We need a one-hole compression lug for 500 kcmil stranded copper cable, for the panel builders and site crews who land feeders on busbars and breaker pads. The cable is crimped in for good and the lug is bolted down with one stud. Figure on 50,000 a year. The bare conductor is 20.65 mm across and has to go in by hand, with at least 30 mm of it gripped. Crews use index 87 crimp dies, which take a 27 mm round. After crimping, an inspector must still be able to see that the cable went fully home.

The pads follow NEMA CC 1: 1/2-13 stud, 14.3 mm hole, neighbouring holes at 44.45 mm, and two lugs side by side mustn't touch. The stud gets a 27 mm flat washer and 54 N m. Some pads have a step 17 mm past the hole centre, and some bars carry on under the cable, so nothing may hang below the contact face. Keep it under 110 mm long to fit behind the covers, and aim for 180 g or less because crews carry these by the boxful. It runs at 380 A continuous on 600 V gear, with no section above 3 A/mm2, and has to pass the UL 486A-486B pull of 3,560 N. Plant rooms can be damp and the bars are tinned. It needn't seal; crews add their own shrink sleeve where it's wet.

The maker is a tube and sheet metal shop with presses and small machining cells. Their presses can't draw a core out of a closed part, and wherever they change the shape of a hollow section they need a run-out of at least 1.2 times its diameter.

The designer's answer:

**What the cable, the die and the pad already fix**

The die sets the outside of the cable end at 27 mm. The conductor is 20.65 mm, so a 21 mm bore leaves 0.35 mm of play, enough to push 37 or so strands in by hand. That leaves a 3 mm wall. Its section is π/4 × (27² − 21²) = 226 mm², or 1.7 A/mm² at 380 A, so the wall that fits between cable and die also carries the current.

At the other end, the pad standard fixes a 14.3 mm hole. The 3 A/mm² limit asks for 380 / 3 = 127 mm² of copper at every section. The places to watch are beside the stud hole and wherever the inspector looks in.

The mechanical case is the 3,560 N pull. The cable's axis stands above the pad, so the pull also bends the flat end.

**One tube, or a barrel joined to a flat bar**

I compared three ways to make a round end and a flat end.

- Milled from bar: the enclosing block is about 96 × 41 × 27 mm, or 940 g of copper for a 179 g part. Most of the metal becomes chips, 50,000 times a year.
- A tube brazed to a flat bar: a bar 40 × 5 mm has (40 − 14.3) × 5 = 128 mm² beside the hole, just enough for the current. Brazing leaves it soft, though. At a yield of about 70 MPa it hinges at 70 × 40 × 5² / 4 = 17 N m. With the bar flush under the barrel, the pull puts 3,560 N × 11 mm = 39 N m on it. It would fold. An 8 mm bar would hold, at 45 N m against 34, but every lug would then need two pieces cut, jigged and brazed, with the joint carrying both the pull and the current.
- One tube with an end pressed flat: no joint, little waste, and the pressing hardens the copper where it bends.

I take the tube. It is ETP copper, bought annealed at 27 × 3 mm. ETP conducts well and, when soft, flows round the strands in the crimp. The outside and bore stay as drawn, so the two crimp fits need no machining.

**How wide the flat end comes out**

Pressed fully shut, the tube makes a tang two walls thick, 6 mm. The model takes its width as half the wall's mid-line plus one wall: π × 24 / 2 + 3 = 40.7 mm. That overlooks the copper in the folds: the tube's 226 mm² fills only about 39 mm at that thickness. The model's tang must be narrowed to match, and its corner trims set again, before release; until then the clearances here are for 40.7 mm. At the 44.45 mm pitch that leaves 3.7 mm between neighbours. The stud has 1.6 mm of play in the lug's hole and as much in the pad's, so two parallel lugs pushed toward each other still keep about 0.5 mm.

Trimming the tang narrower would cut into the folded edges, which tie the two layers together between slope and stud. It stays at its free width, with a hairline seam inside from fold to fold.

At 39 mm wide the tang's section is 226 mm², and 140 mm² beside the hole: 2.7 A/mm² if all the current passed there. The trimmed end corners narrow it only past the hole's centre, to about 119 mm² straight across, where about half the current has already gone into the pad.

**Where the stud goes**

The tang is 32 mm long with the hole centre 14.5 mm from its end. With 0.8 mm of offset in the lug's hole and 0.8 mm in the pad's, the end of a lug kept square to the step reaches 16.1 mm, inside the 17 mm limit. Centred in the hole, the 27 mm washer sits 1 mm inside the end and 3.1 mm clear of the crease at the foot of the slope.

The end corners are trimmed at 45°, 14 mm along each edge, which passes 1.2 mm outside the washer. With all the play taken up, a square corner would reach the step after a turn of about 2.5°. Trimmed, the lug can turn about 10°.

At 54 N m the stud pulls about 54 / (0.2 × 0.0127) = 21 kN. Under the washer that is 21,300 / 412 mm² = 52 MPa, below even the soft copper's yield.

**Flush underneath, and what that does to the pull**

Flattening toward the tube's axis would put the tang in line with the cable and remove the bending, but the barrel would then hang 10.5 mm below the contact face and foul any bar that carries on under it. So the tube is flattened to one side, with barrel and tang level underneath.

The price is a lever of 13.5 − 3 = 10.5 mm between the cable's axis and the middle of the tang. The proof pull gives 3,560 × 0.0105 = 37 N m at the tang's root. Over a modulus of 39 × 6² / 6 = 234 mm³, plus the direct pull, that is about 175 MPa.

Annealed copper would hinge at about 25 N m. Cold pressing should raise the yield to around 170 MPa, an estimate, and the hinge moment to 170 × 39 × 6² / 4 = 60 N m. The skin then just yields and the tang holds. The lug must therefore never be annealed after pressing. The sum also counts on the folds making the two layers bend as one, so a pull test has to confirm it.

**The slope between round and flat**

The shop needs 1.2 diameters to run from round to flat, which is 32.4 mm. A slope of one diameter, 27 mm, would save 5.4 × 226 mm³ of copper, or 11 g. The press can't do that, so the slope stays and the weight comes off elsewhere. With square corners on the tang and a 33 mm barrel the lug would weigh 191 g. Trimming the corners takes off about 14² × 6 mm³, or 10 g, and a 32 mm barrel another 2 g, which leaves about 179 g. The foot of the slope has a 3 mm crease radius.

The hollow under the slope narrows until the walls meet. This makes the cable stop without a core in the press or an added part.

**Seeing the cable home**

The barrel is 32 mm long, with 31 mm of full bore behind the countersink at its mouth. Past it the hollow loses height, so the conductor jams against the sides of the roof soon after the barrel ends, at about 33 mm.

A 5 mm drilled peephole would remove only 15 mm² of copper. But in the barrel it takes 5 mm from the crimp, and it shows the strands from one direction only. I cut a notch across the top of the slope instead, starting exactly at the barrel's end. It leaves the barrel's arch on one side and a flat lip 5.5 mm below the barrel's top on the other, with an opening 14 mm wide and 5 mm long. The strands show from above and from the tang end, and the whole barrel remains for the die.

The notch takes about 60 mm² and leaves 166 mm², still more than beside the stud hole. The pull there is 3,560 / 166 = 21 MPa direct. The lopsided section roughly doubles it, to an estimated 45 MPa, below the soft copper's yield of about 70.

**Making 50,000 a year**

1. Cut the tube to about 104 mm. The top wall runs down the slope, so it uses about 6 mm more length than the bottom.
2. Press one end flat, cold and to one side, then trim the tang square to 96.4 mm overall and cut its end corners at 45°.
3. Drill the stud hole through both layers.
4. Countersink the mouth in a jig. A 1 mm chamfer inside gathers the strands and a 0.6 mm one breaks the outer edge, which leaves a 1.4 mm land.
5. Mill the notch with one small cutter. Its opening has 2.5 mm end radii, so a 5 mm cutter fits.
6. Tumble to deburr, then tin. Tin suits damp rooms and tinned bars, and the open mouth and notch let the baths drain from the hollow. The hairline seam holds liquid, so it needs a thorough rinse and drying.

**On site**

Nothing is assembled at the factory. The cable, stud, washers, nut and any sleeve belong to the installer. The sleeve goes on the cable first. The stripped cable is pushed home and checked through the notch, the tang is turned to its pad, and the barrel is crimped. Once the inspector has looked through the notch, the sleeve is shrunk on and the stud tightened.

For two lugs side by side, the crews' instructions say to hold a 3 mm strip between the tangs while both studs are tightened, then take it out, and to clamp the cables so they can't swing the lugs afterwards.

**Check against the brief**

- Conductor enters by hand: met, 21 mm bore on 20.65 mm.
- Grip of 30 mm: met, 31 mm of full bore.
- Index 87 die: met, 27 mm outside.
- Cable visible after crimping: to be tested. Only about the last millimetre of strand shows as inserted, and crimping stretches the barrel. If the strands drop out of sight, the stop must move deeper under the notch by the stretch measured.
- NEMA hole: met, 14.3 mm.
- Side by side at 44.45 mm: met only if kept parallel, about 0.5 mm apart at worst. Only friction stops a lug from turning, so it depends on crews using the strip and clamping the cables as instructed.
- 27 mm washer at 54 N m: met, 52 MPa.
- Step at 17 mm: met only if kept square to it, 16.1 mm at worst. With all the play taken up, a turn of about 10° brings a trimmed corner to the step.
- Nothing below the contact face: met bare. Missed with a shrink sleeve on the barrel, which would lift the tang off a bar that carries on beneath. The tang must be pressed lower than the barrel's underside by the thickest shrunk sleeve crews use, still to be measured. Each millimetre adds 3,560 × 0.001 = 3.6 N m at the tang's root, so the pull test must be made on that shape.
- Under 110 mm long: met, 96.4 mm.
- 180 g: not yet shown. The model gives about 179 g without the tin or the tube's wall tolerance, which could use up the last gram. It has to be weighed again with the tang lowered for the sleeve, which adds copper along the slope. If it's over, the barrel can give up 1 mm, or 2 g, and still grip 30 mm.
- 3 A/mm²: met, 2.7 at worst, beside the hole.
- 380 A continuous: temperature rise to be tested with the crimp and bolted joint, on the trimmed tang, because the trimming shrinks the contact face.
- 600 V: to be tested in the equipment; the lug is bare and live, so the equipment must provide the spacing.
- 3,560 N pull: to be tested; by the sum the skin of the tang's root already yields, and yields deeper once the tang is pressed lower for the sleeve. The hinge moment must be worked out again from the pressed copper's measured yield before release.
- Damp rooms and tinned bars: tin plated; corrosion life to be tested.
- Shop's limits: met, 32.4 mm of run-out and no core.
- 50,000 a year: not shown; the shop has to time the six steps on its own presses and cells.

No short-circuit rating was asked for. My estimate is 30 kA for one second. The notch and the stud hole would be the hot spots, so it shouldn't be published without a test.

The model below doesn't have the lowered tang yet, nor the 39 mm width. Room for the sleeve holds up its release, because a lifted tang would overheat.

design.py (build123d, millimetres) builds the pieces and their assembly, and ends with product, the parts list, where each made piece names the folder of its shop programs. Its other words: bodies: what moves as one, the first standing still; order: each copy with the way it comes from, and how far; stands: false if it is held, hung or bolted down; mounted: what a wall, door or bench holds; yearly: how many are made in a year; spec: the ratings, loads, sizes and flows of such a product; tools: tool points with their payload.

FILE: design.py
from math import atan, cos, pi, sin, tan

from build123d import *


# One length of seamless annealed tube, pressed flat at one end. The cold work hardens the tang; the barrel stays soft to crimp.
# The origin lies under the sight window, level with the tang's contact face.
barrel_d = 27  # crimp die index 87
wall = 3
bore_d = barrel_d - 2 * wall  # takes a 500 kcmil ASTM B8 Class B conductor
barrel_length = 32
axis_z = barrel_d / 2
rim_chamfer = 0.6
entry_chamfer = 1  # gathers the strands

shoulder_length = 1.2 * barrel_d
crease_r = 3

tang_t = 2 * wall
tang_w = pi * (barrel_d - wall) / 2 + wall
tang_length = 32  # the 1 1/4 in pad for a 1/2 in stud
tang_end = shoulder_length + tang_length
fold_r = 2
seam = 0.05  # hairline where the two walls meet, from fold to fold
stud_d = 14.3  # NEMA CC 1 hole for a 1/2 in stud
stud_to_end = 14.5
stud_x = tang_end - stud_to_end
corner_trim = 14  # along each edge; clears the 27 mm washer

window_w, window_length, window_depth = 14, 5, 5.5
window_r = 0.5
lip_z = barrel_d - window_depth


def ring(diameter):
    """The tube's circle at the barrel's end, in eight arcs that run into the sides and corners of a flattened section."""
    plane = Plane.YZ.shift_origin((0, 0, axis_z))
    arcs = [arc for side in range(0, 360, 90) for arc in ((side - 2, side + 2), (side + 2, side + 88))]
    return Face(Wire([Edge.make_circle(diameter / 2, plane, *arc) for arc in arcs]))


def flattened(x, rise):
    """The outside at x, where its top stands so far above the tang's."""
    roundness = rise / (barrel_d - tang_t)
    width = tang_w + (barrel_d - tang_w) * roundness
    corner_r = fold_r + (barrel_d / 2 - fold_r) * roundness
    with BuildSketch(Plane.YZ.offset(x)) as section:
        with Locations((0, (tang_t + rise) / 2)):
            RectangleRounded(width, tang_t + rise, corner_r)
    return section.sketch.face()


def make_lug():
    slope = atan((barrel_d - tang_t) / shoulder_length)
    crease_end = shoulder_length + crease_r * tan(slope / 2)
    crease = [flattened(crease_end - crease_r * sin(a), crease_r * (1 - cos(a))) for a in (slope, slope / 2, 0)]
    with BuildPart() as lug:
        # Barrel, shoulders, crease and tang
        extrude(ring(barrel_d), barrel_length, dir=(-1, 0, 0))
        loft([ring(barrel_d), crease[0]])
        loft(crease)
        extrude(crease[-1], tang_end - crease_end, dir=(1, 0, 0))
        # The bore narrows under the slope, which stops the cable, and closes into the seam
        with BuildSketch(Plane.YZ.offset(shoulder_length), mode=Mode.PRIVATE) as slit:
            with Locations((0, wall)):
                RectangleRounded(tang_w - 2 * wall, seam, seam / 4)
        extrude(ring(bore_d), barrel_length, dir=(-1, 0, 0), mode=Mode.SUBTRACT)
        loft([ring(bore_d), slit.sketch.face()], mode=Mode.SUBTRACT)
        extrude(slit.sketch, tang_length, mode=Mode.SUBTRACT)
        # Mouth
        chamfer(faces().sort_by(Axis.X)[0].outer_wire().edges(), rim_chamfer)
        chamfer(faces().sort_by(Axis.X)[0].inner_wires()[0].edges(), entry_chamfer)
        # Sight window: the barrel's arch above a flat lip with a square edge
        with BuildSketch(Plane.XZ):
            with Locations((0, lip_z)):
                RectangleRounded(shoulder_length, barrel_d, window_r, align=Align.MIN)
        extrude(amount=tang_w, both=True, mode=Mode.SUBTRACT)
        with BuildSketch(Plane.XY.offset(lip_z + window_r)):
            SlotOverall(window_w, window_length, rotation=90, align=(Align.CENTER, Align.MAX))
        extrude(amount=-wall, mode=Mode.SUBTRACT)
        # End corners, trimmed at 45 degrees
        with BuildSketch():
            for side in (-1, 1):
                with Locations((tang_end - corner_trim / 2, side * (tang_w - corner_trim) / 2)):
                    Rectangle(corner_trim, 2 * corner_trim, rotation=side * 45, align=(Align.MIN, Align.CENTER))
        extrude(amount=barrel_d, both=True, mode=Mode.SUBTRACT)
        # Stud hole
        with Locations((stud_x, 0, tang_t)):
            Hole(stud_d / 2)
    return lug.part


if __name__ == "__main__":
    assembly = Compound(children=[
        Location((0, 0, 0)) * make_lug(),  # Lug-1
    ])

product = {
    "name": "One-hole copper compression lug, 500 kcmil, 1/2 in stud",
    "yearly": 50000,
    "pieces": {"Lug": {"folder": "lug", "material": "copper ETP", "finish": "tin"}},
    "bodies": {"lug": ["Lug-1"]},
    "order": [{"put": ["Lug-1"]}],
    "stands": False,  # bolted to a busbar or terminal pad
    "mounted": ["Lug-1"],
    "spec": {
        "size": [barrel_length + tang_end, round(tang_w, 1), barrel_d],
        "grams": 179,
        "volts": 600,
        "amps": 380,
        "hz": 60,
        "ka": 30,  # for one second; an estimate
        "watts_lost": 3,  # with the crimp and the bolted joint; an estimate
        "mates": [["Lug-1", "NEMA lug 1"], ["Lug-1", "conductor 500 kcmil"], ["Lug-1", "crimp die 87"]],
        "swap": {"pull": [0, 0, 1], "grip": "Lug-1", "live": False, "tools": True},
        # UL 486A-486B pull-out proof, not a working load
        "loads": [{"on": "Lug-1", "newtons": 3560, "way": [-1, 0, 0], "at": [-barrel_length / 2, 0, axis_z]}],
    },
}
